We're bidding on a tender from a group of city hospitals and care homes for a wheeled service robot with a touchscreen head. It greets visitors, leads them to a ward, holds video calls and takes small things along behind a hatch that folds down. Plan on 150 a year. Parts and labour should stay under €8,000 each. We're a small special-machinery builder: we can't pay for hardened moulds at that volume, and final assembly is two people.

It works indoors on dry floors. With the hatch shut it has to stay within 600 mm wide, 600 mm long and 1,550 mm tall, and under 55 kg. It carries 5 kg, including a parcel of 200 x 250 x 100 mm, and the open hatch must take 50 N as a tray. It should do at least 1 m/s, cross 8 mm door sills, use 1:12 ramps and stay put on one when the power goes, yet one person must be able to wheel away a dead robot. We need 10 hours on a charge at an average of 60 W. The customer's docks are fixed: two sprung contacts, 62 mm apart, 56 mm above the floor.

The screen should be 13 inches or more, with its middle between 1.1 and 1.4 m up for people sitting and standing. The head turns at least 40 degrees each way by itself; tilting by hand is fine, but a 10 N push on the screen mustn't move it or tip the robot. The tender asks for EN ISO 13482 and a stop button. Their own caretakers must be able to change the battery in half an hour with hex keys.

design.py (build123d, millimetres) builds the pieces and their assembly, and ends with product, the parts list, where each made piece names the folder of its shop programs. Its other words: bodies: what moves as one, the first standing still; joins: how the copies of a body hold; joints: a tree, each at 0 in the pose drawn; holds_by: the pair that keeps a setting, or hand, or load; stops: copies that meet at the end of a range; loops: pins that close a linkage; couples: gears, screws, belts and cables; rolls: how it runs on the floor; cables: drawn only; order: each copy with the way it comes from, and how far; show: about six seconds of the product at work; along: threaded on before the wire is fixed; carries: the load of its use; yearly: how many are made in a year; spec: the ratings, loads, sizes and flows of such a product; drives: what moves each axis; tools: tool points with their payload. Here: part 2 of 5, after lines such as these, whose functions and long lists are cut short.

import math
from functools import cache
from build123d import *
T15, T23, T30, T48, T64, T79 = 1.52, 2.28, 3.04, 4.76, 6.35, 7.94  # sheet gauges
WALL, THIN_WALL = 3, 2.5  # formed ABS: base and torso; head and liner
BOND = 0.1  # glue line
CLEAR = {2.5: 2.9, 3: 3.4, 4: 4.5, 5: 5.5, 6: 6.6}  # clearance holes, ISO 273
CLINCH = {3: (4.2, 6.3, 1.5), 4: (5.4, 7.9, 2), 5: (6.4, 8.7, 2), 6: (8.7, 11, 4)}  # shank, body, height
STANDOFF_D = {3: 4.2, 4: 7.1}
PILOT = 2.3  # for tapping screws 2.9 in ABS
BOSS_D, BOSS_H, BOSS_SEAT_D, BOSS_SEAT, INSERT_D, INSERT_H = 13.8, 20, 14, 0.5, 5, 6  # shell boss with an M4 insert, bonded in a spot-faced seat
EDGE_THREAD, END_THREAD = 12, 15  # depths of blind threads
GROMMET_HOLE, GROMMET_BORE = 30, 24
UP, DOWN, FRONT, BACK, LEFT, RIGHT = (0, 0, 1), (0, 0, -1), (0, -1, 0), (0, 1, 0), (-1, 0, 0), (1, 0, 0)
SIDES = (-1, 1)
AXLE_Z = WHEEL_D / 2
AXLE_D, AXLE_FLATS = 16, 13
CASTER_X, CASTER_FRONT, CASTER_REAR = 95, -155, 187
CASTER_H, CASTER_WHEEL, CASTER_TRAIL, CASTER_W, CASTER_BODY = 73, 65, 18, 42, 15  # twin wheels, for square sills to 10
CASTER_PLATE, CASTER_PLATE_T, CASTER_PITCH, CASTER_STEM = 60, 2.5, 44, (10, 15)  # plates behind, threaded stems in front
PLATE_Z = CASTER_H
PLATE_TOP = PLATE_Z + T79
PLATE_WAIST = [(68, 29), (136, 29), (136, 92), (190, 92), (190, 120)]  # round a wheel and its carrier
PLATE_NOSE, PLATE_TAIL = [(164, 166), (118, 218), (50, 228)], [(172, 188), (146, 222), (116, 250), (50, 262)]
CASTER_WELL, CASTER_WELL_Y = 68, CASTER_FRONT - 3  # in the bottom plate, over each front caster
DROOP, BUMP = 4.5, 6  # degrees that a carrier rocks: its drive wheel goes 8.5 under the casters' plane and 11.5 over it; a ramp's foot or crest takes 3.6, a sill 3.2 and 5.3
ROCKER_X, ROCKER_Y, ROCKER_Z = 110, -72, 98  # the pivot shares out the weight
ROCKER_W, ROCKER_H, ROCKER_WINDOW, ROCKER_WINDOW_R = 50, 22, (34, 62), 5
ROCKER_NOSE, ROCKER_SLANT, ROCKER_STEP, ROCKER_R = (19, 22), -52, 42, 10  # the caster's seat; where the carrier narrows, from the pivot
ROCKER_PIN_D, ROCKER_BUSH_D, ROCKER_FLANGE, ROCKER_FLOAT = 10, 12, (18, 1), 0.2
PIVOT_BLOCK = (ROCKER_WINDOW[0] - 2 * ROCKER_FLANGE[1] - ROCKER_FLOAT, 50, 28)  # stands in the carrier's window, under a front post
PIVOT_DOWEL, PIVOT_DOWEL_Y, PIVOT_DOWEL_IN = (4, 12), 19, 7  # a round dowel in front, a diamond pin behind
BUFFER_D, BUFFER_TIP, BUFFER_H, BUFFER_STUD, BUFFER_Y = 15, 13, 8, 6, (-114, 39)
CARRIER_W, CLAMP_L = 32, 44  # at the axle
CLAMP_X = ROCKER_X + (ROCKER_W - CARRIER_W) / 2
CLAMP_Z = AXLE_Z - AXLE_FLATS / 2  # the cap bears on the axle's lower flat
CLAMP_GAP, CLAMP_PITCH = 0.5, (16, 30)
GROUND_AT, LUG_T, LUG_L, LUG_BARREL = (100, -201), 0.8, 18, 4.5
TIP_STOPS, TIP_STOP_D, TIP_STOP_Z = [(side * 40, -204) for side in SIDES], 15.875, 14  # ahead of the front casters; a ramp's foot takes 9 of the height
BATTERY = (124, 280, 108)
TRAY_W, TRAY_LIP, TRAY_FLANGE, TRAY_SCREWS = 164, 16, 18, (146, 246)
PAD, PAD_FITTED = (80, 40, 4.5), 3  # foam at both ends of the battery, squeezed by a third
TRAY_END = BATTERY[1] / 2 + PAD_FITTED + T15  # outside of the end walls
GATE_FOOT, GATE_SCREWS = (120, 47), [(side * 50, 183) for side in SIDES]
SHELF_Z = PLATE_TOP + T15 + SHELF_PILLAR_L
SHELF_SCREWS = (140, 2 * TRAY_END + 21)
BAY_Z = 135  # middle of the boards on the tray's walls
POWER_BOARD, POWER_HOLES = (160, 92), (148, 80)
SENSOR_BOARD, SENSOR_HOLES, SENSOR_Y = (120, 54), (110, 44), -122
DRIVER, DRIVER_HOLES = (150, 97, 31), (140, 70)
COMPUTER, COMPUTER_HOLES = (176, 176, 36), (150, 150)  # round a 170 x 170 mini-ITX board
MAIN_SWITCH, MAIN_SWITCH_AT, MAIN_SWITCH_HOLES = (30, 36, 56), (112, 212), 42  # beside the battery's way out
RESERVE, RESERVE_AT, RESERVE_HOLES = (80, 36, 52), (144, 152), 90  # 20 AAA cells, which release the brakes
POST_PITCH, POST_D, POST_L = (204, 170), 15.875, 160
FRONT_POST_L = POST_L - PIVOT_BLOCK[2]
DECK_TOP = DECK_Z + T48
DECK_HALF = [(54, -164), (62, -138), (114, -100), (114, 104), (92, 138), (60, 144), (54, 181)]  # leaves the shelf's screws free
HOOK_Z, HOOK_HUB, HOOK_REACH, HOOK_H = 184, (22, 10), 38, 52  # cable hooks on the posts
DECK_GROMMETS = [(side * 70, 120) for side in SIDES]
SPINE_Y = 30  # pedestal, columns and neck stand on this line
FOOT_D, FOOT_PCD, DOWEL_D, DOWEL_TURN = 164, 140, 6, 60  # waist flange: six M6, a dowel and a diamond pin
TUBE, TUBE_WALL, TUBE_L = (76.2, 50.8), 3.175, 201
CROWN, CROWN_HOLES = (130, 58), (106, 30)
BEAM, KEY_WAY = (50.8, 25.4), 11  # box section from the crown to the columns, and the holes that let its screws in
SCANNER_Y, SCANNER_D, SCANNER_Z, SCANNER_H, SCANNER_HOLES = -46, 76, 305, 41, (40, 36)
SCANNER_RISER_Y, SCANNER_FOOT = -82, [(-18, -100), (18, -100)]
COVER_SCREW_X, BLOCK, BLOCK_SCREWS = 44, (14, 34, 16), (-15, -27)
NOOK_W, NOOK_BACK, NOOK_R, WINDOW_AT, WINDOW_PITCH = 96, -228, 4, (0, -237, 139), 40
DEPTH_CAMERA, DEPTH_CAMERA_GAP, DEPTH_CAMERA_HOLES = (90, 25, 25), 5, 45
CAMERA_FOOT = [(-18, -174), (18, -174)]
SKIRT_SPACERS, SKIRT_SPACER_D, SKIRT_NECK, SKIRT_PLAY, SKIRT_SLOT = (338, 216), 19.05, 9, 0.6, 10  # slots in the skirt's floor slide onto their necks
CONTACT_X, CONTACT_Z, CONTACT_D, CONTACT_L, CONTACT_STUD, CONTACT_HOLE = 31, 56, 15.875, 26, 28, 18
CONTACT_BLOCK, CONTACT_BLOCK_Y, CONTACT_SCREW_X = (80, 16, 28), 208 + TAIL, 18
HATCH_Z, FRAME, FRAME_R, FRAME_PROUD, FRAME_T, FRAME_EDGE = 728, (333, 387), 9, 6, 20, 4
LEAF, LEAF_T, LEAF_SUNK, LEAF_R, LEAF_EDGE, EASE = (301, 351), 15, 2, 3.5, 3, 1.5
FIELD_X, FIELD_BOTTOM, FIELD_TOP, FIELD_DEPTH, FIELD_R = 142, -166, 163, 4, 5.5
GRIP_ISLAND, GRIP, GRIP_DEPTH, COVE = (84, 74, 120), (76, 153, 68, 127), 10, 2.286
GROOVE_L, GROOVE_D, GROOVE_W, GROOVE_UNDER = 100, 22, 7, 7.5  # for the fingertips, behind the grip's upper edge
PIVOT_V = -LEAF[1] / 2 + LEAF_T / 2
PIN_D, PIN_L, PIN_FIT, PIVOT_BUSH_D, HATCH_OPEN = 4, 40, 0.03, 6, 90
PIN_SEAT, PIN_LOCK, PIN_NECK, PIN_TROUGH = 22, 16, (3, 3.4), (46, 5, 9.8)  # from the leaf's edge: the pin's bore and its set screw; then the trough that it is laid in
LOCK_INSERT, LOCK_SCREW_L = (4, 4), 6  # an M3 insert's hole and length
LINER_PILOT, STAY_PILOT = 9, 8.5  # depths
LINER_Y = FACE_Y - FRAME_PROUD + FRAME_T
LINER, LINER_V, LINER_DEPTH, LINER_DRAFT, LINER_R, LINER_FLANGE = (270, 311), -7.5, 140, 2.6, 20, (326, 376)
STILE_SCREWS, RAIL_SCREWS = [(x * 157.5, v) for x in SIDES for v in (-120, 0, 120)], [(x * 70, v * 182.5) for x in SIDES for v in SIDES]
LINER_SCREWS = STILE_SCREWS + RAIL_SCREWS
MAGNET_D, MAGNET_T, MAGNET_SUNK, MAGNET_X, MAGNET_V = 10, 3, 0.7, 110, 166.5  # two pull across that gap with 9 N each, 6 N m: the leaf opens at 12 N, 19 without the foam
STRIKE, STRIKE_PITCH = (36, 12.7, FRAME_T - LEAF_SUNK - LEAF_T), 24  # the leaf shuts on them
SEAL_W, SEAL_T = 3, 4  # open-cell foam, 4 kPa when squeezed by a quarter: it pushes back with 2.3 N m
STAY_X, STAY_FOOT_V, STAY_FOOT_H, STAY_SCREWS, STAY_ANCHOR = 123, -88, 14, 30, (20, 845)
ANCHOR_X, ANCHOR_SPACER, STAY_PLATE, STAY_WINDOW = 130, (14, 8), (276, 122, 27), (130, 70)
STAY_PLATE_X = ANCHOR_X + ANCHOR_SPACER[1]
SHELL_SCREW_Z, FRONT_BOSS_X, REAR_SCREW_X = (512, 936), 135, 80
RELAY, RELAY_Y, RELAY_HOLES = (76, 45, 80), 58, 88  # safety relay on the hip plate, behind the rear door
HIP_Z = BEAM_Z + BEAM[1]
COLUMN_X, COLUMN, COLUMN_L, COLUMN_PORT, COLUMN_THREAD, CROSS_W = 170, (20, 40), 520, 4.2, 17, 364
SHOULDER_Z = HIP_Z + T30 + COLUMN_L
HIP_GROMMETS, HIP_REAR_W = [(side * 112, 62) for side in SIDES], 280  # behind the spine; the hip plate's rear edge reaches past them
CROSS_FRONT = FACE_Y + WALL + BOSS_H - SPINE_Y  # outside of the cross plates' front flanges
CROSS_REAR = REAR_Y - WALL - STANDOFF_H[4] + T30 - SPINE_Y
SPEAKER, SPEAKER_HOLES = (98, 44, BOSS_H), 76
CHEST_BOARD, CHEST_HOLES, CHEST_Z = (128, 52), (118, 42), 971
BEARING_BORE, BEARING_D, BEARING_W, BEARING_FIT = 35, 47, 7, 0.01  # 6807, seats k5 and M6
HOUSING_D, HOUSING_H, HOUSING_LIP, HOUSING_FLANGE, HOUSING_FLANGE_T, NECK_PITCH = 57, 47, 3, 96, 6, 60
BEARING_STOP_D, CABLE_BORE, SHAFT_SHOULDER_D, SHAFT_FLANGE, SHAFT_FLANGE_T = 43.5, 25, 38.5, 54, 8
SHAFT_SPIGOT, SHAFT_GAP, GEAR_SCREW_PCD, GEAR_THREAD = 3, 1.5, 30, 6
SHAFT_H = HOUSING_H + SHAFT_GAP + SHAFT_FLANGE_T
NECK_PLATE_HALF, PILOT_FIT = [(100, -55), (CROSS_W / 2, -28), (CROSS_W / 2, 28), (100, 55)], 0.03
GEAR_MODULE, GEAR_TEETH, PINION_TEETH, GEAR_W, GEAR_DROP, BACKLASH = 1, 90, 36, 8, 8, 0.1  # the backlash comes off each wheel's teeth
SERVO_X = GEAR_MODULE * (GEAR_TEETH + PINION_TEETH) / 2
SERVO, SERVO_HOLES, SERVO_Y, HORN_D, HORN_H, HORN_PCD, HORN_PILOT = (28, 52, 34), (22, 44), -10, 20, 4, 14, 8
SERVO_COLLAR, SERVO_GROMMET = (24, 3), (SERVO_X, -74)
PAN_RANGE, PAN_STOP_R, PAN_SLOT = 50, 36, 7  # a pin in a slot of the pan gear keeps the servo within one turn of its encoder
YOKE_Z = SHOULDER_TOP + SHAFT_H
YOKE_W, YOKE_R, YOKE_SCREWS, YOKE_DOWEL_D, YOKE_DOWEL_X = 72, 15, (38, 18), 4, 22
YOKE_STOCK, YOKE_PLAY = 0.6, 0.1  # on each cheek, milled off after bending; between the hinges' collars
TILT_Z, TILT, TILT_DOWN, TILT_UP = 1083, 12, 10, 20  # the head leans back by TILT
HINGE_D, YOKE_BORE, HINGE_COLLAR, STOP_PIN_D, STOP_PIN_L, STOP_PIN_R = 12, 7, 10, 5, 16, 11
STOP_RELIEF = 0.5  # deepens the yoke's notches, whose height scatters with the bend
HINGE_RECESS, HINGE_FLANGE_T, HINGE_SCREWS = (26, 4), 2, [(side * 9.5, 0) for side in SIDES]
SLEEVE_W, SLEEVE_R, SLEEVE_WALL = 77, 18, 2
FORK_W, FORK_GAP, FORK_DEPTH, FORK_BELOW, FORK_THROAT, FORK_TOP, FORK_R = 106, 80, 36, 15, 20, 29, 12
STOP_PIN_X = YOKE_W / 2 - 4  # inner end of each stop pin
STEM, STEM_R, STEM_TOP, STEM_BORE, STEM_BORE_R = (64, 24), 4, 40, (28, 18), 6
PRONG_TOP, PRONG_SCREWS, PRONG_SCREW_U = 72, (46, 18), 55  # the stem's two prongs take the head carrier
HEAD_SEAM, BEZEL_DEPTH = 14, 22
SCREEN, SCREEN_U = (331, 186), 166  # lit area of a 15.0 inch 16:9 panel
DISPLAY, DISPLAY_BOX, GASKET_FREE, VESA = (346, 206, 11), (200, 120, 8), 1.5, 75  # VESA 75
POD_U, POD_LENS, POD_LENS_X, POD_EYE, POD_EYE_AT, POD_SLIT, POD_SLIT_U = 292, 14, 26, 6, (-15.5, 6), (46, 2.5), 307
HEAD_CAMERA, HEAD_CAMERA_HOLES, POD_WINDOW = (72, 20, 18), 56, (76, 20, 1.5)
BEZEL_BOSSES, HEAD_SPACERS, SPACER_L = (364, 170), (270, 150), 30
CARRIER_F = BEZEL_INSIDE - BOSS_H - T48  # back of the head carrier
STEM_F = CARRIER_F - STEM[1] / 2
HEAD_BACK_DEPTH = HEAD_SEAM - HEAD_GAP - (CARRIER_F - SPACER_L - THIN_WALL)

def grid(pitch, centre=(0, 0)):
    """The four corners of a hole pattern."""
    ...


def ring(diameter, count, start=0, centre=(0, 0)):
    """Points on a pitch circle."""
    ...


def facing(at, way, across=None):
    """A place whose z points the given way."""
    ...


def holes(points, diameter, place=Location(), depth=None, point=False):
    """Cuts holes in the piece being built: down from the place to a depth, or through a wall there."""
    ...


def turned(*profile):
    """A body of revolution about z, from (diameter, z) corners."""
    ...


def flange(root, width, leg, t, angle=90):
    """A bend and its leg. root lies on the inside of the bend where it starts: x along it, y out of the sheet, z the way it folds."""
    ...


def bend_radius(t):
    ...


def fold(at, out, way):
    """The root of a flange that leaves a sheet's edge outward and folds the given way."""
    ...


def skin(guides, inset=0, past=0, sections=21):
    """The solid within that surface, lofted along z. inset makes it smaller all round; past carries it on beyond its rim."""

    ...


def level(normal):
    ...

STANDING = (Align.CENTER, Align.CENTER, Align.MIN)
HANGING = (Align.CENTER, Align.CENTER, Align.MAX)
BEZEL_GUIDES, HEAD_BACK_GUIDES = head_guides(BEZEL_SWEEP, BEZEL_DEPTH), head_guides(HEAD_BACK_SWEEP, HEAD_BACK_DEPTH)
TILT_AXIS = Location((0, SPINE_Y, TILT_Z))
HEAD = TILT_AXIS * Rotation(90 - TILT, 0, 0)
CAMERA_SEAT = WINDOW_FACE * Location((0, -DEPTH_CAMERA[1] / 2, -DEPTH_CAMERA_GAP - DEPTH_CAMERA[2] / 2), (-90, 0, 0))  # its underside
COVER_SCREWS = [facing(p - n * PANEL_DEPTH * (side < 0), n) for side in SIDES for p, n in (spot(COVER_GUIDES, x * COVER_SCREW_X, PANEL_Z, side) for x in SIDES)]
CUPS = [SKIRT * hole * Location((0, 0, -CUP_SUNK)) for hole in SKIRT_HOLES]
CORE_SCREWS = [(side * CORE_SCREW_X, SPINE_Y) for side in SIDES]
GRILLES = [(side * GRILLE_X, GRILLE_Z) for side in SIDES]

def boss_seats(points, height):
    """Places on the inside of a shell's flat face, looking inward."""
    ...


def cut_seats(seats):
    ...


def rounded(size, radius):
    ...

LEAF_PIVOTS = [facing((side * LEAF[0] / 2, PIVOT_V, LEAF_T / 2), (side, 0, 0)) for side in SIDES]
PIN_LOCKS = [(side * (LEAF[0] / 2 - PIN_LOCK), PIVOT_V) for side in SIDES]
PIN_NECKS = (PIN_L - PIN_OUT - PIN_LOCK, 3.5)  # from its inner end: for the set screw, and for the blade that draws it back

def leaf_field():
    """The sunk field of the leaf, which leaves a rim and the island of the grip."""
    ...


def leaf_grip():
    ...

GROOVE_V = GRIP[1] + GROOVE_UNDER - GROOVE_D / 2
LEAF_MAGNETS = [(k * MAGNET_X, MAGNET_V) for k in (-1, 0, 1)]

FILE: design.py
STAY_FOOT_HOLES = grid((2 * STAY_X, STAY_SCREWS), (0, STAY_FOOT_V))
STRIKES, STRIKE_HOLES = LEAF_MAGNETS[::2], [(side * STRIKE_PITCH / 2, 0) for side in SIDES]
STRIKE_SCREWS = [(x + along, v) for x, v in STRIKES for along, _ in STRIKE_HOLES]


def pin_troughs():
    with BuildSketch() as troughs:
        with Locations(*[(side * (LEAF[0] / 2 - PIN_SEAT - PIN_TROUGH[0] / 2), PIVOT_V) for side in SIDES]):
            SlotOverall(*PIN_TROUGH[:2])
    return troughs.sketch


def make_hatch_leaf():
    with BuildPart() as leaf:
        extrude(rounded(LEAF, LEAF_R), amount=LEAF_T)
        fillet(leaf.edges().filter_by(Plane.XY), LEAF_EDGE)
        for outline, depth in ((leaf_field(), FIELD_DEPTH), (leaf_grip(), GRIP_DEPTH)):
            extrude(Pos(0, 0, LEAF_T) * outline, amount=-depth, mode=Mode.SUBTRACT)
            fillet(leaf.edges().filter_by_position(Axis.Z, LEAF_T - depth - 0.01, LEAF_T - depth + 0.01).filter_by(Plane.XY), COVE)
        fillet([e for wire in leaf.faces().sort_by(Axis.Z)[-1].inner_wires() for e in wire.edges()], EASE)
        with BuildSketch(Plane.XY.offset(LEAF_T - GRIP_DEPTH)):
            with Locations((0, GROOVE_V)):
                SlotCenterToCenter(GROOVE_L, GROOVE_D)
        extrude(amount=GROOVE_W, mode=Mode.SUBTRACT)
        back = Rotation(180, 0, 0)
        holes([(x, -v) for x, v in LEAF_MAGNETS], MAGNET_D + BOND, back, depth=MAGNET_T + MAGNET_SUNK)
        holes([(x, -v) for x, v in STAY_FOOT_HOLES], PILOT, back, depth=STAY_PILOT, point=True)
        extrude(pin_troughs(), amount=PIN_TROUGH[2], dir=UP, mode=Mode.SUBTRACT)
        holes([(x, -v) for x, v in PIN_LOCKS], LOCK_INSERT[0], back, depth=LOCK_INSERT[1] + 1)
        holes([(x, -v) for x, v in PIN_LOCKS], CLEAR[3], back, depth=LEAF_T / 2)
        for pivot in LEAF_PIVOTS:
            holes([(0, 0)], PIN_D, pivot, depth=PIN_SEAT + PIN_TROUGH[1] / 2)
    return leaf.part


def make_pivot_pin():
    """Laid into the open leaf's trough and slid out into its bush. A set screw in one neck locks it; it comes out the same way."""
    with BuildPart() as pin:
        Cylinder((PIN_D - PIN_FIT) / 2, PIN_L, align=STANDING)
        chamfer(pin.edges().filter_by(GeomType.CIRCLE), 0.5)
        with Locations(*[(0, 0, z - PIN_NECK[1] / 2) for z in PIN_NECKS]):
            add(tube(PIN_D + 1, *PIN_NECK), mode=Mode.SUBTRACT)
    return pin.part


def make_strike_plate():
    """Screwed to the liner's flange from behind, opposite a magnet."""
    with BuildPart() as strike:
        Box(*STRIKE, align=STANDING)
        holes(STRIKE_HOLES, 3)
    return strike.part


def liner_body(wall, flange_size):
    """The liner with its flange, solid, drawn toward -z: wall = THIN_WALL is its outside, 0 the room in it."""
    with BuildPart() as body:
        with BuildSketch(Plane.XY.offset(-wall)):
            with Locations((0, LINER_V)):
                RectangleRounded(LINER[0] + 2 * wall, LINER[1] + 2 * wall, LINER_R + wall)
        extrude(amount=LINER_DEPTH, dir=DOWN, taper=LINER_DRAFT)
        fillet(body.edges().group_by(Axis.Z)[0], 12 + wall)
        extrude(Pos(0, 0, -wall) * rounded(flange_size, 0.5), amount=THIN_WALL)
        fillet(body.faces().filter_by(Plane.XY).sort_by(Axis.Z)[1].inner_wires()[0].edges(), 3 + THIN_WALL - wall)
    return body.part


ANCHOR_HOLE = ANCHOR_SPACER[0] + 1
ANCHORS = [facing((side * ANCHOR_X, STAY_ANCHOR[1] - HATCH_Z, LINER_Y - STAY_ANCHOR[0]), (side, 0, 0)) for side in SIDES]


def make_liner():
    with BuildPart() as liner:
        add(liner_body(THIN_WALL, LINER_FLANGE))
        add(liner_body(0, LINER_FLANGE), mode=Mode.SUBTRACT)
        holes(LINER_SCREWS + STRIKE_SCREWS, CLEAR[3])
        for anchor in ANCHORS:
            holes([(0, 0)], ANCHOR_HOLE, anchor)
    return liner.part


def make_stay_plate():
    """Leads a stay's pull into the hatch frame, past the liner. With a hole at each end it fits either side"""
    (length, leg, foot), r = STAY_PLATE, bend_radius(T30)
    side, reach = facing((0, 0, 0), FRONT, RIGHT), STAY_ANCHOR[0] - LINER_Y - THIN_WALL
    with BuildPart() as plate:
        with Locations((0, T30 + r, 0)):
            Box(length, foot - T30 - r, T30, align=(Align.CENTER, Align.MIN, Align.MIN))
        add(flange(fold((0, T30 + r, T30), FRONT, UP), length, leg - T30 - r, T30))
        fillet(plate.edges().filter_by(Axis.Y).group_by(Axis.Z)[-1], 8)
        holes([(v, x - STAY_PLATE_X) for x, v in STILE_SCREWS if x > 0], CLEAR[3])
        holes([(end * (STAY_ANCHOR[1] - HATCH_Z), reach) for end in SIDES], CLEAR[4], side)
        extrude(side * Pos(0, leg / 2 + 2) * rounded(STAY_WINDOW, 12), amount=-T30, mode=Mode.SUBTRACT)
    return plate.part


def make_hatch_seal():
    """Keeps the shut leaf from rattling, which squeezes it to 3; open below, where the leaf's edge swings."""
    with BuildPart() as seal:
        with BuildSketch():
            with Locations((0, LINER_V)):
                RectangleRounded(LINER[0] + 12 + 2 * SEAL_W, LINER[1] + 12 + 2 * SEAL_W, LINER_R + 2 + SEAL_W)
                RectangleRounded(LINER[0] + 12, LINER[1] + 12, LINER_R + 2, mode=Mode.SUBTRACT)
            split(bisect_by=Plane.XZ.offset(LEAF[1] / 2 - 35), keep=Keep.BOTTOM)
        extrude(amount=SEAL_T)
    return seal.part


# ================================================================ neck and head shells
def stop_slot(play, notch=False, relief=0):
    """The arc in which a stop pin runs, on a plane whose x points backward and whose y points up; a notch is open to the rim, and relief lowers its floor."""
    arc, half = Edge.make_circle(STOP_PIN_R - relief, start_angle=90 - TILT_UP, end_angle=90 + TILT_DOWN), (STOP_PIN_D + play) / 2
    with BuildSketch() as slot:
        SlotArc(arc, 2 * half)
        if notch:
            first, last = arc @ 0 - (arc % 0) * half, arc @ 1 + (arc % 1) * half
            Polygon(*[tuple(p)[:2] for p in (first, first + arc @ 0, last + arc @ 1, last)], align=None)
    return slot.sketch


def make_neck_sleeve():
    """About the tilt axis."""
    foot = YOKE_Z + 0.5 - TILT_Z
    with BuildPart() as sleeve:
        for inset, mode in ((0, Mode.ADD), (SLEEVE_WALL, Mode.SUBTRACT)):
            with BuildSketch(Plane.YZ):
                Circle(SLEEVE_R - inset)
                Rectangle(2 * (SLEEVE_R - inset), SLEEVE_R, align=(Align.CENTER, Align.MAX))
            extrude(amount=YOKE_W / 2 + 0.2 if inset else SLEEVE_W / 2, both=True, mode=mode)
        split(bisect_by=Plane.XY.offset(foot))
        fillet(sleeve.faces().filter_by(Plane.YZ).filter_by(lambda f: abs(f.center().X) > YOKE_W / 2 + 1).edges().filter_by(lambda e: e.center().Z > foot + 1), 2)
        with BuildSketch(Plane.YZ):
            Circle(HINGE_COLLAR / 2 + 0.2)
        extrude(amount=SLEEVE_W, both=True, mode=Mode.SUBTRACT)
        for side in SIDES:
            extrude(Plane.YZ.offset(side * SLEEVE_W / 2) * stop_slot(1, notch=True), amount=SLEEVE_W / 2 - STOP_PIN_X + 0.5, both=True, mode=Mode.SUBTRACT)
        with BuildSketch():
            with Locations((0, 2)):
                RectangleRounded(STEM_BORE[0], 22, 5)  # cable way
        extrude(amount=SLEEVE_R, mode=Mode.SUBTRACT)
    return sleeve.part


FORK_SCREWS, PRONG_FACE = grid(PRONG_SCREWS, (0, PRONG_SCREW_U)), facing((0, -CARRIER_F, 0), FRONT, RIGHT)
CHEEKS = [facing((side * FORK_W / 2, 0, 0), (side, 0, 0), BACK) for side in SIDES]


def make_head_fork():
    """About the tilt axis, with the stem up and y backward."""
    with BuildPart() as fork:
        with Locations((0, 0, FORK_TOP)):
            Box(FORK_W, FORK_DEPTH, FORK_TOP + FORK_BELOW, align=HANGING)
        fillet(fork.edges().filter_by(Axis.X).group_by(Axis.Z)[0], FORK_R)
        with Locations((0, 0, FORK_THROAT)):
            Box(FORK_GAP, FORK_DEPTH, FORK_THROAT + FORK_BELOW, align=HANGING, mode=Mode.SUBTRACT)
        extrude(Pos(0, -STEM_F, FORK_TOP) * rounded(STEM, STEM_R), amount=PRONG_TOP - FORK_TOP)
        with Locations((0, 0, STEM_TOP)):
            Box(STEM_BORE[0], FORK_DEPTH, PRONG_TOP, align=STANDING, mode=Mode.SUBTRACT)
        extrude(Pos(0, -STEM_F, STEM_TOP) * rounded(STEM_BORE, STEM_BORE_R), amount=FORK_THROAT - STEM_TOP, mode=Mode.SUBTRACT)
        holes(FORK_SCREWS, 5, PRONG_FACE, depth=END_THREAD)
        holes(FORK_SCREWS, 4.2, PRONG_FACE, depth=END_THREAD + 4, point=True)
        with BuildSketch(Plane.YZ):
            Circle(HINGE_D / 2)
            with Locations((0, STOP_PIN_R)):
                Circle(STOP_PIN_D / 2 - 0.01)
        extrude(amount=FORK_W / 2, both=True, mode=Mode.SUBTRACT)
        for cheek in CHEEKS:
            holes([(0, 0)], HINGE_RECESS[0], cheek, depth=HINGE_RECESS[1])
            holes(HINGE_SCREWS, 3, cheek, depth=(FORK_W - FORK_GAP) / 2)
            with Locations(cheek * Location((0, 0, -HINGE_RECESS[1]))):
                Cone(HINGE_D / 2, HINGE_D / 2 + 0.5, 0.5, align=HANGING, mode=Mode.SUBTRACT)
    return fork.part


POD_LENSES = [(k * POD_LENS_X, POD_U) for k in (-1, 0, 1)]
POD_EYES = [(side * POD_EYE_AT[0], POD_U + side * POD_EYE_AT[1]) for side in SIDES]
BOSS_POINTS = grid(BEZEL_BOSSES, (0, SCREEN_U))
BEZEL_SEATS = boss_seats(BOSS_POINTS, BEZEL_DEPTH - THIN_WALL)


def screen_window():
    return Pos(0, SCREEN_U) * rounded(SCREEN, 2)


def pod_slit():
    with BuildSketch() as slit:
        with Locations((0, POD_SLIT_U)):
            SlotOverall(*POD_SLIT)
    return slit.sketch


def make_head_bezel():
    with BuildPart() as bezel:
        add(skin(BEZEL_GUIDES))
        add(skin(BEZEL_GUIDES, THIN_WALL), mode=Mode.SUBTRACT)
        face = Location((0, 0, BEZEL_DEPTH))
        for opening in (screen_window(), pod_slit()):
            extrude(face * opening, amount=THIN_WALL + 1, both=True, mode=Mode.SUBTRACT)
        holes(POD_LENSES, POD_LENS, face, depth=THIN_WALL + 1)
        holes(POD_EYES, POD_EYE, face, depth=THIN_WALL + 1)
        cut_seats(BEZEL_SEATS)
    return bezel.part


HEAD_BACK_SCREWS = grid(HEAD_SPACERS, (0, SCREEN_U))
STEM_NOTCH = (STEM[0] + 2, STEM_TOP + 8)
HEAD_VENTS = [(k * 12, SCREEN_U + 60) for k in range(-6, 7)]


def stem_notch():
    return Pos(0, STEM_NOTCH[1] - 15) * rounded((STEM_NOTCH[0], 30), 5.5)


def make_head_back():
    with BuildPart() as back:
        add(skin(HEAD_BACK_GUIDES))
        add(skin(HEAD_BACK_GUIDES, THIN_WALL), mode=Mode.SUBTRACT)
        extrude(stem_notch(), amount=HEAD_BACK_DEPTH, both=True, mode=Mode.SUBTRACT)
        holes(HEAD_BACK_SCREWS + HEAD_VENTS, CLEAR[4], Location((0, 0, HEAD_BACK_DEPTH)))
    return back.part


def make_pod_window():
    with BuildPart() as window:
        extrude(rounded(POD_WINDOW, 9), amount=POD_WINDOW[2])
    return window.part


def make_display_gasket():
    with BuildPart() as gasket:
        extrude(rounded(DISPLAY, 3), amount=GASKET_FREE)
        extrude(rounded((SCREEN[0] + 3, SCREEN[1] + 3), 2), amount=GASKET_FREE, mode=Mode.SUBTRACT)
    return gasket.part


# ================================================================ chassis, all
CASTERS = [(side * CASTER_X, y) for side in SIDES for y in (CASTER_FRONT, CASTER_REAR)]
FRONT_CASTERS, REAR_CASTERS = CASTERS[::2], CASTERS[1::2]
CASTER_SCREWS = [p for caster in REAR_CASTERS for p in grid((CASTER_PITCH, CASTER_PITCH), caster)]
FRONT_POSTS, REAR_POSTS = grid(POST_PITCH)[::2], grid(POST_PITCH)[1::2]
ROCKERS, CLAMPS = [(side * ROCKER_X, ROCKER_Y) for side in SIDES], [(side * CLAMP_X, 0) for side in SIDES]
CLAMP_SCREWS = [p for clamp in CLAMPS for p in grid(CLAMP_PITCH, clamp)]
PIVOT_BLOCK_PITCH = (2 * ROCKER_X - POST_PITCH[0], POST_PITCH[1] + 2 * ROCKER_Y)  # the post's screw is one of the four
PIVOT_BLOCK_SCREWS = [p for rocker in ROCKERS for p in grid(PIVOT_BLOCK_PITCH, rocker) if p not in FRONT_POSTS]
PIVOT_DOWEL_HOLES = [(0, side * PIVOT_DOWEL_Y) for side in SIDES]
PIVOT_DOWELS = [(x, y + along) for x, y in ROCKERS for _, along in PIVOT_DOWEL_HOLES]
BUFFERS = [(x, y) for x, _ in CLAMPS for y in BUFFER_Y]
RESERVE_LUGS = [(side * RESERVE_HOLES / 2, 0) for side in SIDES]
RESERVE_SCREWS = [(RESERVE_AT[0], RESERVE_AT[1] + along) for along, _ in RESERVE_LUGS]
CONTACT_SCREWS = [(side * CONTACT_SCREW_X, CONTACT_BLOCK_Y) for side in SIDES]
SWITCH_LUGS = [(side * MAIN_SWITCH_HOLES / 2, 0) for side in SIDES]
SWITCH_SCREWS = [(MAIN_SWITCH_AT[0] + x, MAIN_SWITCH_AT[1]) for x, _ in SWITCH_LUGS]
TRAY_FEET, SHELF_PILLARS = grid(TRAY_SCREWS)[::2], grid(TRAY_SCREWS)[1::2]
PLATE_M4 = grid(TRAY_SCREWS) + GATE_SCREWS + CAMERA_FOOT + CONTACT_SCREWS + SWITCH_SCREWS + RESERVE_SCREWS + BUFFERS + [GROUND_AT]
PLATE_M6 = grid(POST_PITCH) + grid(SKIRT_SPACERS) + TIP_STOPS


def make_bottom_plate():
    """Thick, to keep the weight low; the wheels hang in its cut-outs."""
    half = [(x, -y) for x, y in (PLATE_WAIST + PLATE_NOSE)[::-1]] + PLATE_WAIST + PLATE_TAIL
    with BuildPart() as plate:
        with BuildSketch():
            Polygon(*half, *[(-x, y) for x, y in half[::-1]], align=None)
            for cup in CUPS:
                out = Plane(cup).z_dir
                with Locations(Location((cup.position.X, cup.position.Y), math.degrees(math.atan2(out.Y, out.X)))):
                    Rectangle(40, 150, align=(Align.MIN, Align.CENTER), mode=Mode.SUBTRACT)
        extrude(amount=T79)
        fillet(plate.edges().filter_by(Axis.Z).filter_by(lambda e: abs(e.center().Y) < -CASTER_FRONT), 6)
        holes(CASTER_SCREWS, 5)
        holes([(x, CASTER_WELL_Y) for x, _ in FRONT_CASTERS], CASTER_WELL)
        holes(PIVOT_BLOCK_SCREWS, 6)
        holes(PIVOT_DOWELS, PIVOT_DOWEL[0] + PILOT_FIT)
        holes(PLATE_M6, CLEAR[6])
        holes(PLATE_M4, 4)
        for cup in CUPS:
            holes([(0, 0)], 4, Location((0, 0, -PLATE_Z)) * cup, depth=EDGE_THREAD)
            holes([(0, 0)], 3.3, Location((0, 0, -PLATE_Z)) * cup, depth=EDGE_THREAD + 3, point=True)
    return plate.part


def tapped_rod(profile):
    """A turned rod with M6 in both ends."""
    with BuildPart() as rod:
        add(turned(*profile))
        for end in (Location((0, 0, profile[-1][1])), Location((0, 0, profile[0][1]), (180, 0, 0))):
            holes([(0, 0)], 6, end, depth=END_THREAD)
            holes([(0, 0)], 5, end, depth=END_THREAD + 4, point=True)
    return rod.part


POST, FRONT_POST = ([(0, 0), (POST_D - 1, 0), (POST_D, 0.5), (POST_D, length - 0.5), (POST_D - 1, length), (0, length)] for length in (POST_L, FRONT_POST_L))


def make_post():
    return tapped_rod(POST)


def make_front_post():
    return tapped_rod(FRONT_POST)


def make_cable_hook():
    """Bonded on a post, it keeps the leads off the wheel."""
    with BuildPart() as hook:
        Cylinder(HOOK_HUB[0] / 2, HOOK_HUB[1], align=STANDING)
        Box(HOOK_REACH, 8, HOOK_HUB[1], align=(Align.MIN, Align.CENTER, Align.MIN))
        with Locations((HOOK_REACH, 0, 0)):
            Box(3, 8, HOOK_H, align=(Align.MAX, Align.CENTER, Align.MIN))
        holes([(0, 0)], POST_D + 2 * BOND)
    return hook.part


def stop_level(y, angle):
    """Height over the pivot of the face that meets the buffer at y when the carrier has rocked by the angle."""
    turn = math.radians(angle)
    return round((abs(y - ROCKER_Y) + BUFFER_TIP / 2) * math.sin(turn) + (PLATE_TOP + BUFFER_H - ROCKER_Z) * math.cos(turn), 2)


# from the pivot of the right carrier
ROCKER_STEM, ROCKER_AXLE = (CASTER_X - ROCKER_X, CASTER_FRONT - ROCKER_Y), (CLAMP_X - ROCKER_X, -ROCKER_Y)
ROCKER_FRONT, ROCKER_REAR, ROCKER_SEAT = ROCKER_STEM[1] - ROCKER_NOSE[1] / 2, BUFFER_Y[1] + BUFFER_D / 2 + 1.5 - ROCKER_Y, CASTER_H - ROCKER_Z
# what is cut across its underside, as from, to and height: front stop, middle, axle boss, the axle's slot, rear stop
ROCKER_STEPS = [(ROCKER_FRONT + ROCKER_NOSE[1], -ROCKER_WINDOW[1] / 2 - 2, stop_level(BUFFER_Y[0], BUMP)),
                (-ROCKER_WINDOW[1] / 2 - 2, ROCKER_AXLE[1] - CLAMP_L / 2, -ROCKER_H / 2),
                (ROCKER_AXLE[1] - CLAMP_L / 2, ROCKER_AXLE[1] + CLAMP_L / 2, CLAMP_Z + CLAMP_GAP - ROCKER_Z),
                (ROCKER_AXLE[1] - AXLE_D / 2 - 0.05, ROCKER_AXLE[1] + AXLE_D / 2 + 0.05, AXLE_Z + AXLE_FLATS / 2 - ROCKER_Z),
                (ROCKER_AXLE[1] + CLAMP_L / 2, ROCKER_REAR, stop_level(BUFFER_Y[1], DROOP))]


def carrier_outline():
    half = ROCKER_W / 2
    with BuildSketch() as outline:
        Polygon((-half, ROCKER_FRONT), (ROCKER_NOSE[0] - half, ROCKER_FRONT), (half, ROCKER_SLANT), (half, ROCKER_REAR), (half - CARRIER_W, ROCKER_REAR),
                (half - CARRIER_W, ROCKER_STEP), (-half, ROCKER_STEP), align=None)
        fillet(outline.vertices().sort_by_distance((half - CARRIER_W, ROCKER_STEP))[1:], 2)
        fillet(outline.vertices().sort_by_distance((half - CARRIER_W, ROCKER_STEP))[0], ROCKER_R)
    return outline.sketch


def make_wheel_carrier():
    """The right one, about its pivot: the front caster screws into its nose, and the axle's upper flat bears in the slot of its boss."""
    seat, boss = (Location((0, 0, z), (180, 0, 0)) for z in (ROCKER_SEAT, ROCKER_STEPS[2][2]))
    stem, clamp = [(ROCKER_STEM[0], -ROCKER_STEM[1])], [(x, -y) for x, y in grid(CLAMP_PITCH, ROCKER_AXLE)]
    with BuildPart() as carrier:
        extrude(Pos(0, 0, ROCKER_SEAT) * carrier_outline(), amount=ROCKER_H / 2 - ROCKER_SEAT)
        for start, end, z in ROCKER_STEPS:
            with Locations((0, (start + end) / 2, z)):
                Box(ROCKER_W, end - start, z - ROCKER_SEAT, align=HANGING, mode=Mode.SUBTRACT)
        extrude(rounded(ROCKER_WINDOW, ROCKER_WINDOW_R), amount=ROCKER_H, both=True, mode=Mode.SUBTRACT)
        Cylinder(ROCKER_BUSH_D / 2, ROCKER_W, rotation=(0, 90, 0), mode=Mode.SUBTRACT)
        holes(stem, CASTER_STEM[0], seat, depth=CASTER_STEM[1] + 4)
        holes(stem, 8.5, seat, depth=ROCKER_H / 2 - ROCKER_SEAT)
        holes(clamp, 5, boss, depth=END_THREAD + 2)
        holes(clamp, 4.2, boss, depth=END_THREAD + 6, point=True)
    return carrier.part


def make_left_wheel_carrier():
    with BuildPart() as carrier:
        add(make_wheel_carrier())
        mirror(about=Plane.YZ, mode=Mode.REPLACE)
    return carrier.part


PIVOT_BLOCK_TOP, PIVOT_BLOCK_SIDE = Location((0, 0, PIVOT_BLOCK[2])), facing((PIVOT_BLOCK[0] / 2, 0, ROCKER_Z - PLATE_TOP), RIGHT)


def make_pivot_block():
    """A dowel and a diamond pin set it on the bottom plate. It holds the carrier's pin, and shuts the flanges of both bushes in."""
    with BuildPart() as pivot:
        extrude(rounded(PIVOT_BLOCK, 2), amount=PIVOT_BLOCK[2])
        holes(grid(PIVOT_BLOCK_PITCH), CLEAR[6], PIVOT_BLOCK_TOP, depth=PIVOT_BLOCK[2])
        holes(PIVOT_DOWEL_HOLES, PIVOT_DOWEL[0] - 0.02, PIVOT_BLOCK_TOP, depth=PIVOT_BLOCK[2])
        holes([(0, 0)], 5, PIVOT_BLOCK_TOP, depth=PIVOT_BLOCK[2] - PIVOT_BLOCK_SIDE.position.Z)
        with Locations(PIVOT_BLOCK_SIDE):
            CounterSinkHole((ROCKER_PIN_D + 0.02) / 2, ROCKER_PIN_D / 2 + 0.5, PIVOT_BLOCK[0], 90)
    return pivot.part


def make_axle_cap():
    with BuildPart() as cap:
        extrude(rounded((CARRIER_W, CLAMP_L + 4), 4), amount=T64)
        holes(grid(CLAMP_PITCH), CLEAR[5])
    return cap.part


def tube(outside, inside, length):
    with BuildPart() as piece:
        Cylinder(outside / 2, length, align=STANDING)
        Hole(inside / 2)
    return piece.part


FRONT_WALL = facing((0, -TRAY_END, BAY_Z), FRONT, RIGHT)  # outsides of the tray's end walls
REAR_WALL = facing((0, TRAY_END, BAY_Z), BACK, LEFT)
SHELF_POINTS = sorted(grid(SHELF_SCREWS), key=lambda p: p[1])  # the front two first
GATE = Location((0, TRAY_END, PLATE_TOP))


def make_battery_tray():
    """Its front wall carries the power board and the shelf; it is open behind."""
    r, height = bend_radius(T15), SHELF_Z - PLATE_TOP
    end, side = TRAY_END - T15 - r, BATTERY[0] / 2 + 2.5 - r
    with BuildPart() as tray:
        with BuildSketch():
            Rectangle(2 * side, 2 * end)
            with Locations((0, end - 14), (0, 14 - end)):
                Rectangle(TRAY_W, 28)
        extrude(amount=T15)
        for way in SIDES:
            add(flange(fold((way * side, 0, T15), (way, 0, 0), UP), 2 * end - 76, TRAY_LIP - T15 - r, T15))
        add(flange(fold((0, -end, T15), FRONT, UP), TRAY_W, height - 2 * (T15 + r), T15))
        add(flange(fold((0, -TRAY_END, height - T15 - r), UP, FRONT), TRAY_W, TRAY_FLANGE, T15))
        holes(grid(TRAY_SCREWS), CLEAR[4])
        holes(SHELF_POINTS[:2], CLINCH[4][0], Location((0, 0, height)), depth=T15)
        holes(grid(POWER_HOLES), STANDOFF_D[3], Location((0, 0, -PLATE_TOP)) * FRONT_WALL, depth=T15)
    return tray.part

def make_tray_gate():
    """Shuts the battery in, and carries the wheel driver; four screws free it."""
    r, height = bend_radius(T15), SHELF_Z - PLATE_TOP
    with BuildPart() as gate:
        with BuildSketch():
            with Locations((0, r)):
                Rectangle(TRAY_W, TRAY_FLANGE, align=(Align.CENTER, Align.MIN))
                Rectangle(*GATE_FOOT, align=(Align.CENTER, Align.MIN))
        extrude(amount=T15)
        add(flange(fold((0, r, T15), FRONT, UP), TRAY_W, height - 2 * (T15 + r), T15))
        add(flange(fold((0, 0, height - T15 - r), UP, BACK), TRAY_W, TRAY_FLANGE, T15))
        holes(GATE_SCREWS, CLEAR[4], Location((0, -TRAY_END, 0)))
        holes(SHELF_POINTS[2:], CLINCH[4][0], Location((0, -TRAY_END, height)), depth=T15)
        holes(grid(DRIVER_HOLES), CLINCH[4][0], GATE.inverse() * REAR_WALL, depth=T15)
    return gate.part


def make_battery_pad():
    with BuildPart() as pad:
        extrude(rounded(PAD, 5), amount=PAD[2])
    return pad.part


def make_shelf():
    with BuildPart() as shelf:
        extrude(rounded((COMPUTER[0], 2 * (TRAY_END + TRAY_FLANGE + 2)), 10), amount=T23)
        holes(grid(SHELF_SCREWS) + SHELF_PILLARS + grid(COMPUTER_HOLES), CLEAR[4])
        holes(grid(SENSOR_HOLES, (0, SENSOR_Y)), STANDOFF_D[3])
    return shelf.part


def make_camera_bracket():
    seat, turn, r = Plane(CAMERA_SEAT), math.radians(WINDOW_PITCH), bend_radius(T23)
    rise = seat.origin.Z - PLATE_TOP - T23
    setback = r * math.tan(turn / 2)
    root = seat.origin.Y + rise / math.tan(turn) + setback
    with BuildPart() as bracket:
        with Locations((0, root, 0)):
            Box(60, CAMERA_FOOT[0][1] + 8 - root, T23, align=(Align.CENTER, Align.MIN, Align.MIN))
        add(flange(fold((0, root, T23), FRONT, UP), 60, rise / math.sin(turn) - setback + 8, T23, WINDOW_PITCH))
        holes(CAMERA_FOOT, CLEAR[4])
        holes(CAMERA_SCREWS, CLEAR[3], Location((0, 0, -PLATE_TOP)) * CAMERA_SEAT, depth=T23)
    return bracket.part


CAMERA_SCREWS = [(side * DEPTH_CAMERA_HOLES / 2, 0) for side in SIDES]
BLOCK_FACES = [screw * Location((0, 0, -WALL - BOND)) for screw in COVER_SCREWS]
BLOCKS = [facing((face.position.X, face.position.Y, DECK_TOP), UP, level(Plane(face).z_dir)) for face in BLOCK_FACES]
BLOCK_HOLES = [(p.X, p.Y) for block in BLOCKS for p in ((block * Location((x, 0, 0))).position for x in BLOCK_SCREWS)]
FOOT_SCREWS, FOOT_DOWELS = ring(FOOT_PCD, 6, 30), ring(FOOT_PCD, 2, DOWEL_TURN)
FOOT_PILLARS = [(x, 0) for x, _ in CORE_SCREWS]


def behind(points):
    """Points about the spine, in the floor's coordinates."""
    return [(x, y + SPINE_Y) for x, y in points]


def cover_block(k):
    """Stands on the top plate and takes a screw of the cover in its sloping nose."""
    face = BLOCKS[k].inverse() * BLOCK_FACES[k]
    with BuildPart() as block:
        with Locations((-BLOCK[1], 0, 0)):
            Box(BLOCK[1] + 4, BLOCK[0], BLOCK[2] + 2 * (k > 1), align=(Align.MIN, Align.CENTER, Align.MIN))
        split(bisect_by=Plane(face), keep=Keep.BOTTOM)
        holes([(0, 0)], INSERT_D, face, depth=INSERT_H + 2)
        holes([(x, 0) for x in BLOCK_SCREWS], PILOT, Rotation(180, 0, 0), depth=10)
    return block.part


def make_front_block():
    return cover_block(0)


def make_rear_block():
    return cover_block(2)


def make_top_plate():
    with BuildPart() as plate:
        with BuildSketch() as outline:
            Polygon(*DECK_HALF, *[(-x, y) for x, y in DECK_HALF[::-1]], align=None)
            fillet(outline.vertices(), 10)
        extrude(amount=T48)
        holes(grid(POST_PITCH), CLEAR[6])
        holes(behind(FOOT_SCREWS), CLINCH[6][0])
        holes(behind(FOOT_DOWELS), DOWEL_D - 0.02)
        holes(SCANNER_FOOT, CLINCH[4][0])
        holes(BLOCK_HOLES, CLEAR[3])
        holes(DECK_GROMMETS, GROMMET_HOLE)
    return plate.part


def make_scanner_bracket():
    r, height = bend_radius(T23), SCANNER_Z - DECK_TOP
    root = SCANNER_RISER_Y - T23 - r
    with BuildPart() as bracket:
        with Locations((0, root, 0)):
            Box(56, root - SCANNER_FOOT[0][1] + 8, T23, align=(Align.CENTER, Align.MAX, Align.MIN))
        add(flange(fold((0, root, T23), BACK, UP), 56, height - 2 * (T23 + r), T23))
        add(flange(fold((0, SCANNER_RISER_Y, height - T23 - r), UP, BACK), 56, SCANNER_Y + 26 - SCANNER_RISER_Y - r, T23))
        holes(SCANNER_FOOT, CLEAR[4])
        holes(grid(SCANNER_HOLES, (0, SCANNER_Y)), CLEAR[3], Location((0, 0, height)))
        holes([(0, SCANNER_Y)], 16, Location((0, 0, height)))
    return bracket.part


def make_pedestal_foot():
    with BuildPart() as foot:
        Cylinder(FOOT_D / 2, T64, align=STANDING)
        holes(FOOT_SCREWS, CLEAR[6])
        holes(FOOT_DOWELS, DOWEL_D + 0.03)
        holes(FOOT_PILLARS, 4)
        holes([(0, 0)], 24)  # vents the tube
    return foot.part


def make_pedestal_tube():
    with BuildPart() as post:
        extrude(rounded(TUBE, 2 * TUBE_WALL), amount=TUBE_L)
        extrude(rounded([size - 2 * TUBE_WALL for size in TUBE], TUBE_WALL), amount=TUBE_L, mode=Mode.SUBTRACT)
    return post.part


def make_pedestal_crown():
    with BuildPart() as crown:
        extrude(rounded(CROWN, 5), amount=T64)
        holes(grid(CROWN_HOLES), 6)
    return crown.part


def make_contact_block():
    """Hangs under the bottom plate and insulates the two charging contacts."""
    with BuildPart() as block:
        extrude(rounded(CONTACT_BLOCK, 3), amount=-CONTACT_BLOCK[2])
        holes([(side * CONTACT_X, CONTACT_Z - PLATE_Z) for side in SIDES], CLEAR[5], facing((0, 0, 0), FRONT, RIGHT))
        holes([(x, 0) for x, _ in CONTACT_SCREWS], CLEAR[4], depth=CONTACT_BLOCK[2])
    return block.part


CONTACT = [(0, -CONTACT_STUD), (4, -CONTACT_STUD), (5, 0.5 - CONTACT_STUD), (5, 0), (CONTACT_D, 0), (CONTACT_D, CONTACT_L - 1), (CONTACT_D - 2, CONTACT_L), (0, CONTACT_L)]


def make_contact():
    with BuildPart() as contact:
        add(turned(*CONTACT))
    return contact.part


# ================================================================ torso frame and neck, all
COLUMN_BORES = [(0, side * COLUMN[0] / 2) for side in SIDES]
COLUMN_SCREWS = [(side * COLUMN_X, y) for side in SIDES for _, y in COLUMN_BORES]
T_SLOT = [(-3, 0), (-3, 1.8), (-5.5, 1.8), (-5.5, 3.4), (-2.9, 6), (2.9, 6), (5.5, 3.4), (5.5, 1.8), (3, 1.8), (3, 0)]  # 20 series, slot 6
COLUMN_VOID = [(-8, -2.5), (-6.4, -2.5), (-3, -6), (3, -6), (6.4, -2.5), (8, -2.5), (8, 2.5), (6.4, 2.5), (3, 6), (-3, 6), (-6.4, 2.5), (-8, 2.5)]


def column_outline():
    """Corners of the 20 x 40 profile with its six slots."""
    w, h = COLUMN[0] / 2, COLUMN[1] / 2
    half = [(-w + 0.5, -h), *[(s, -h + d) for s, d in T_SLOT], (w - 0.5, -h), (w, -h + 0.5),
            *[(w - d, y + s) for _, y in COLUMN_BORES for s, d in T_SLOT], (w, h - 0.5)]
    return half + [(-x, -y) for x, y in half]


def make_column():
    with BuildPart() as column:
        with BuildSketch():
            Polygon(*column_outline(), align=None)
            Polygon(*COLUMN_VOID, align=None, mode=Mode.SUBTRACT)
            with Locations(*COLUMN_BORES):
                Circle(COLUMN_PORT / 2, mode=Mode.SUBTRACT)
        extrude(amount=COLUMN_L)
        for end in (Location((0, 0, COLUMN_L)), Rotation(180, 0, 0)):
            holes(COLUMN_BORES, 5, end, depth=COLUMN_THREAD)
    return column.part


def cross_plate(base_z, screw_z, rear_w=None):
    """A plate across the columns: its front flange takes the front shell's bosses, two rear tabs the back shell's screws."""
    r, way = bend_radius(T30), 1 if screw_z > base_z else -1
    front, rear, inside = CROSS_FRONT + T30 + r, CROSS_REAR - T30 - r, T30 * (way > 0)
    leg = abs(screw_z - base_z - inside) + 12 - r
    corner = [(rear_w / 2, rear - 10)] if rear_w else []
    half = [(CROSS_W / 2 - 10, front), (CROSS_W / 2, front + 30), (CROSS_W / 2, 30), *corner, (REAR_SCREW_X + 20, rear - 10), (REAR_SCREW_X + 20, rear), (REAR_SCREW_X - 20, rear),
            (REAR_SCREW_X - 20, rear - 10)]
    with BuildPart() as plate:
        with BuildSketch():
            Polygon(*half, *[(-x, y) for x, y in half[::-1]], align=None)
        extrude(amount=T30)
        add(flange(fold((0, front, inside), FRONT, (0, 0, way)), CROSS_W - 20, leg, T30))
        for side in SIDES:
            add(flange(fold((side * REAR_SCREW_X, rear, inside), BACK, (0, 0, way)), 40, leg, T30))
        holes(COLUMN_SCREWS, CLEAR[5])
        holes([(side * FRONT_BOSS_X, screw_z - base_z) for side in SIDES], CLEAR[4], facing((0, CROSS_FRONT, 0), FRONT, RIGHT))
        holes([(side * REAR_SCREW_X, screw_z - base_z) for side in SIDES], STANDOFF_D[4], facing((0, CROSS_REAR, 0), BACK, LEFT))
    return plate.part


RELAY_LUGS = [(side * RELAY_HOLES / 2, 0) for side in SIDES]
RELAY_SCREWS = [(x, RELAY_Y) for x, _ in RELAY_LUGS]
BEAM_TOP, BEAM_UNDERSIDE = Location((0, 0, BEAM[1])), Rotation(180, 0, 0)


def make_hip_beam():
    """A closed section that leads the columns' moment into the pedestal."""
    with BuildPart() as beam:
        with BuildSketch(Plane.YZ):
            with Locations((0, BEAM[1] / 2)):
                Rectangle(*BEAM)
                Rectangle(*[size - 2 * TUBE_WALL for size in BEAM], mode=Mode.SUBTRACT)
        extrude(amount=CROSS_W / 2, both=True)
        for points, size, face in ((grid(CROWN_HOLES), 6, BEAM_TOP), (COLUMN_SCREWS, 5, BEAM_UNDERSIDE)):
            holes(points, CLEAR[size], face, depth=BEAM[1])
            holes(points, KEY_WAY, face, depth=TUBE_WALL)
    return beam.part


def make_hip_plate():
    with BuildPart() as plate:
        add(cross_plate(HIP_Z, SHELL_SCREW_Z[0], HIP_REAR_W))
        holes(grid(CROWN_HOLES), KEY_WAY)
        holes(HIP_GROMMETS, GROMMET_HOLE)
        holes(RELAY_SCREWS, CLINCH[4][0])
    return plate.part


CHEST_FLANGE = facing((0, SPINE_Y + CROSS_FRONT, 0), FRONT, RIGHT)  # outside of the shoulder plate's front flange
SPEAKER_SCREWS = [(x + side * SPEAKER_HOLES / 2, z) for x, z in GRILLES for side in SIDES]
CHEST_SCREWS = grid(CHEST_HOLES, (0, CHEST_Z))
HOUSING_SCREWS, SERVO_SCREWS = grid((NECK_PITCH, NECK_PITCH)), grid(SERVO_HOLES, (SERVO_X, SERVO_Y))
PAN_STOP, YOKE_DOWELS = (-PAN_STOP_R, 0), [(side * YOKE_DOWEL_X, 0) for side in SIDES]


def make_shoulder_plate():
    chest = Location((0, -SPINE_Y, -SHOULDER_Z)) * CHEST_FLANGE
    with BuildPart() as plate:
        add(cross_plate(SHOULDER_Z, SHELL_SCREW_Z[1]))
        holes([(0, 0)], BEARING_STOP_D)
        holes(HOUSING_SCREWS, CLINCH[5][0])
        holes([(SERVO_X, 0)], HORN_D + 2)
        holes(SERVO_SCREWS, CLEAR[2.5])
        holes([SERVO_GROMMET], GROMMET_HOLE)
        holes([PAN_STOP], PAN_SLOT)
        holes(SPEAKER_SCREWS, CLEAR[3], chest)
        holes(GRILLES, 12, chest)
        holes(CHEST_SCREWS, STANDOFF_D[3], chest)
        extrude(chest * Pos(0, CHEST_Z - 2) * rounded((102, 36), 4), amount=-T30, mode=Mode.SUBTRACT)  # the chest board's plugs
    return plate.part


def make_neck_plate(stock=0):
    """Spans the columns on top of the shoulder plate. Its two bored seats set the gears' centre distance; stock is what the laser leaves in them."""
    with BuildPart() as plate:
        with BuildSketch() as outline:
            Polygon(*NECK_PLATE_HALF, *[(-x, y) for x, y in NECK_PLATE_HALF[::-1]], align=None)
            fillet(outline.vertices(), 6)
        extrude(amount=T79)
        holes([(0, 0)], HOUSING_D - stock)
        holes([(SERVO_X, 0)], SERVO_COLLAR[0] - stock)
        holes(COLUMN_SCREWS + HOUSING_SCREWS, CLEAR[5])
        holes(SERVO_SCREWS, CLEAR[2.5])
        holes([PAN_STOP], DOWEL_D - 0.02)
    return plate.part


BEARING_TOP, HOUSING_FOOT, HOUSING_PILOT, FLANGE_TOP = HOUSING_H - HOUSING_LIP, 0.4, HOUSING_D - PILOT_FIT, T79 + HOUSING_FLANGE_T
HOUSING = [(BEARING_D + 1, HOUSING_FOOT), (HOUSING_PILOT - 1, HOUSING_FOOT), (HOUSING_PILOT, HOUSING_FOOT + 0.5), (HOUSING_PILOT, T79), (HOUSING_FLANGE, T79), (HOUSING_FLANGE, FLANGE_TOP),
           (HOUSING_D, FLANGE_TOP), (HOUSING_D, HOUSING_H - 0.5), (HOUSING_D - 1, HOUSING_H), (BEARING_STOP_D, HOUSING_H), (BEARING_STOP_D, BEARING_TOP),
           (BEARING_D - BEARING_FIT, BEARING_TOP), (BEARING_D - BEARING_FIT, HOUSING_FOOT + 0.5)]
SHAFT = [(CABLE_BORE, -SHAFT_SPIGOT), (BEARING_BORE - 1, -SHAFT_SPIGOT), (BEARING_BORE + BEARING_FIT, 0.5 - SHAFT_SPIGOT), (BEARING_BORE + BEARING_FIT, BEARING_TOP),
         (SHAFT_SHOULDER_D, BEARING_TOP), (SHAFT_SHOULDER_D, SHAFT_H - SHAFT_FLANGE_T), (SHAFT_FLANGE, SHAFT_H - SHAFT_FLANGE_T), (SHAFT_FLANGE, SHAFT_H), (CABLE_BORE + 1, SHAFT_H), (CABLE_BORE, SHAFT_H - 0.5)]
GEAR_SCREWS, HORN_SCREWS = ring(GEAR_SCREW_PCD, 6), ring(HORN_PCD, 4, 45)
GEAR_HUB, GEAR_BORE, GEAR_SEAT, GEAR_SEAT_D = 41, 24, SHAFT_SPIGOT + 0.2, BEARING_BORE + 0.05
SPACER_D, SPACER_BORE, SPACER_H = BEARING_D - 0.1, BEARING_BORE + 0.1, BEARING_TOP - 2 * BEARING_W


def make_neck_housing():
    with BuildPart() as housing:
        add(turned(*HOUSING))
        holes(HOUSING_SCREWS, CLEAR[5], Location((0, 0, FLANGE_TOP)))
    return housing.part


def make_bearing_spacer():
    return tube(SPACER_D, BEARING_STOP_D, SPACER_H)


def make_shaft_spacer():
    """Between the inner rings, so that the gear's screws do not load the balls."""
    return tube(SHAFT_SHOULDER_D, SPACER_BORE, SPACER_H)


def make_neck_shaft():
    with BuildPart() as shaft:
        add(turned(*SHAFT))
        foot = Location((0, 0, -SHAFT_SPIGOT), (180, 0, 0))
        holes(GEAR_SCREWS, 2.5, foot, depth=GEAR_THREAD)
        holes(GEAR_SCREWS, 2.05, foot, depth=GEAR_THREAD + 3, point=True)
        holes(grid(YOKE_SCREWS), 4, Location((0, 0, SHAFT_H)), depth=SHAFT_FLANGE_T)
        holes(YOKE_DOWELS, YOKE_DOWEL_D - 0.02, Location((0, 0, SHAFT_H)), depth=SHAFT_FLANGE_T)
    return shaft.part


def spur_gear(teeth):
    """Involute teeth, 20 degrees, with the middle of a tooth on +x."""
    pitch, pressure = GEAR_MODULE * teeth / 2, math.radians(20)
    base, root, tip = pitch * math.cos(pressure), pitch - 1.25 * GEAR_MODULE, pitch + GEAR_MODULE
    involute = lambda r: math.tan(a := math.acos(min(base / r, 1))) - a
    half = lambda r: math.pi / (2 * teeth) - BACKLASH / (2 * pitch) + involute(pitch) - involute(r)
    at = lambda r, turn: (r * math.cos(turn), r * math.sin(turn))
    with BuildSketch() as outline:
        with BuildLine():
            for k in range(teeth):
                turn, step = 2 * math.pi * k / teeth, 2 * math.pi / teeth
                for side in SIDES:
                    ThreePointArc(*[at(r, turn + side * half(r)) for r in (root, pitch, tip)])
                Line(at(tip, turn - half(tip)), at(tip, turn + half(tip)))
                Line(at(root, turn + half(root)), at(root, turn + step - half(root)))
        make_face()
    return outline.sketch


def pan_slot():
    """Its ends meet the stop pin."""
    half = PAN_RANGE - math.degrees((PAN_SLOT - DOWEL_D) / 2 / PAN_STOP_R)
    with BuildSketch() as slot:
        SlotArc(Edge.make_circle(PAN_STOP_R, start_angle=180 - half, end_angle=180 + half), PAN_SLOT)
    return slot.sketch


def make_pan_gear():
    """Its hub clamps the bearings' inner rings and their spacer against the shaft's shoulder."""
    with BuildPart() as gear:
        extrude(Pos(0, 0, -GEAR_DROP) * spur_gear(GEAR_TEETH), amount=-GEAR_W)
        Cylinder(GEAR_HUB / 2, GEAR_DROP, align=HANGING)
        holes([(0, 0)], GEAR_SEAT_D, depth=GEAR_SEAT)
        holes([(0, 0)], GEAR_BORE, depth=GEAR_DROP + GEAR_W)
        holes(GEAR_SCREWS, CLEAR[2.5], depth=GEAR_DROP + GEAR_W)
        extrude(pan_slot(), amount=GEAR_DROP + GEAR_W, dir=DOWN, mode=Mode.SUBTRACT)
    return gear.part


PINION_TOP = T79 - HORN_H


def make_pinion():
    top, height = Location((0, 0, PINION_TOP)), PINION_TOP + GEAR_DROP + GEAR_W
    with BuildPart() as pinion:
        extrude(Pos(0, 0, -GEAR_DROP) * spur_gear(PINION_TEETH), amount=-GEAR_W)
        with Locations(top):
            Cylinder(HORN_D / 2, PINION_TOP + GEAR_DROP, align=HANGING)
        holes([(0, 0)], HORN_PILOT, top, depth=height)
        holes(HORN_SCREWS, CLEAR[2.5], top, depth=height)
    return pinion.part


def bent_yoke():
    """With the stock on its cheeks."""
    r, height = bend_radius(T48), TILT_Z - YOKE_Z
    root = YOKE_W / 2 + YOKE_STOCK - T48 - r
    with BuildPart() as yoke:
        Box(2 * root, 2 * YOKE_R, T48, align=STANDING)
        for side in SIDES:
            add(flange(fold((side * root, 0, T48), (side, 0, 0), UP), 2 * YOKE_R, height - T48 - r, T48))
            with BuildSketch(Plane.YZ.offset(side * (root + r + T48 / 2))):
                with Locations((0, height)):
                    Circle(YOKE_R)
                split(bisect_by=Plane.XZ.offset(-height), keep=Keep.BOTTOM)
            extrude(amount=T48 / 2, both=True)
        with BuildSketch(Plane.YZ.shift_origin((0, 0, height))):
            Circle(YOKE_BORE / 2)
            add(stop_slot(0.2, notch=True, relief=STOP_RELIEF))
        extrude(amount=YOKE_W, both=True, mode=Mode.SUBTRACT)
        extrude(rounded((CABLE_BORE, 20), 8), amount=T48, mode=Mode.SUBTRACT)
        holes(grid(YOKE_SCREWS), CLEAR[4], Location((0, 0, T48)), depth=T48)
        holes(YOKE_DOWELS, YOKE_DOWEL_D + 0.1, Location((0, 0, T48)), depth=T48)
    return yoke.part


def make_yoke():
    """Its cheeks are milled to fit between the hinges' collars; the notches in them stop the head's tilt."""
    with BuildPart() as yoke:
        add(bent_yoke())
        for side in SIDES:
            split(bisect_by=Plane((side * (YOKE_W - YOKE_PLAY) / 2, 0, 0), z_dir=(-side, 0, 0)))
    return yoke.part


VESA_POINTS = grid((VESA, VESA), (0, SCREEN_U))
HEAD_CAMERA_SCREWS = [(side * HEAD_CAMERA_HOLES / 2, POD_U) for side in SIDES]
DISPLAY_SOCKET_U = SCREEN_U - DISPLAY_BOX[1] / 2 + 12
FORK = TILT_AXIS * Rotation(-TILT, 0, 0)
CARRIER = HEAD * Location((0, 0, CARRIER_F))
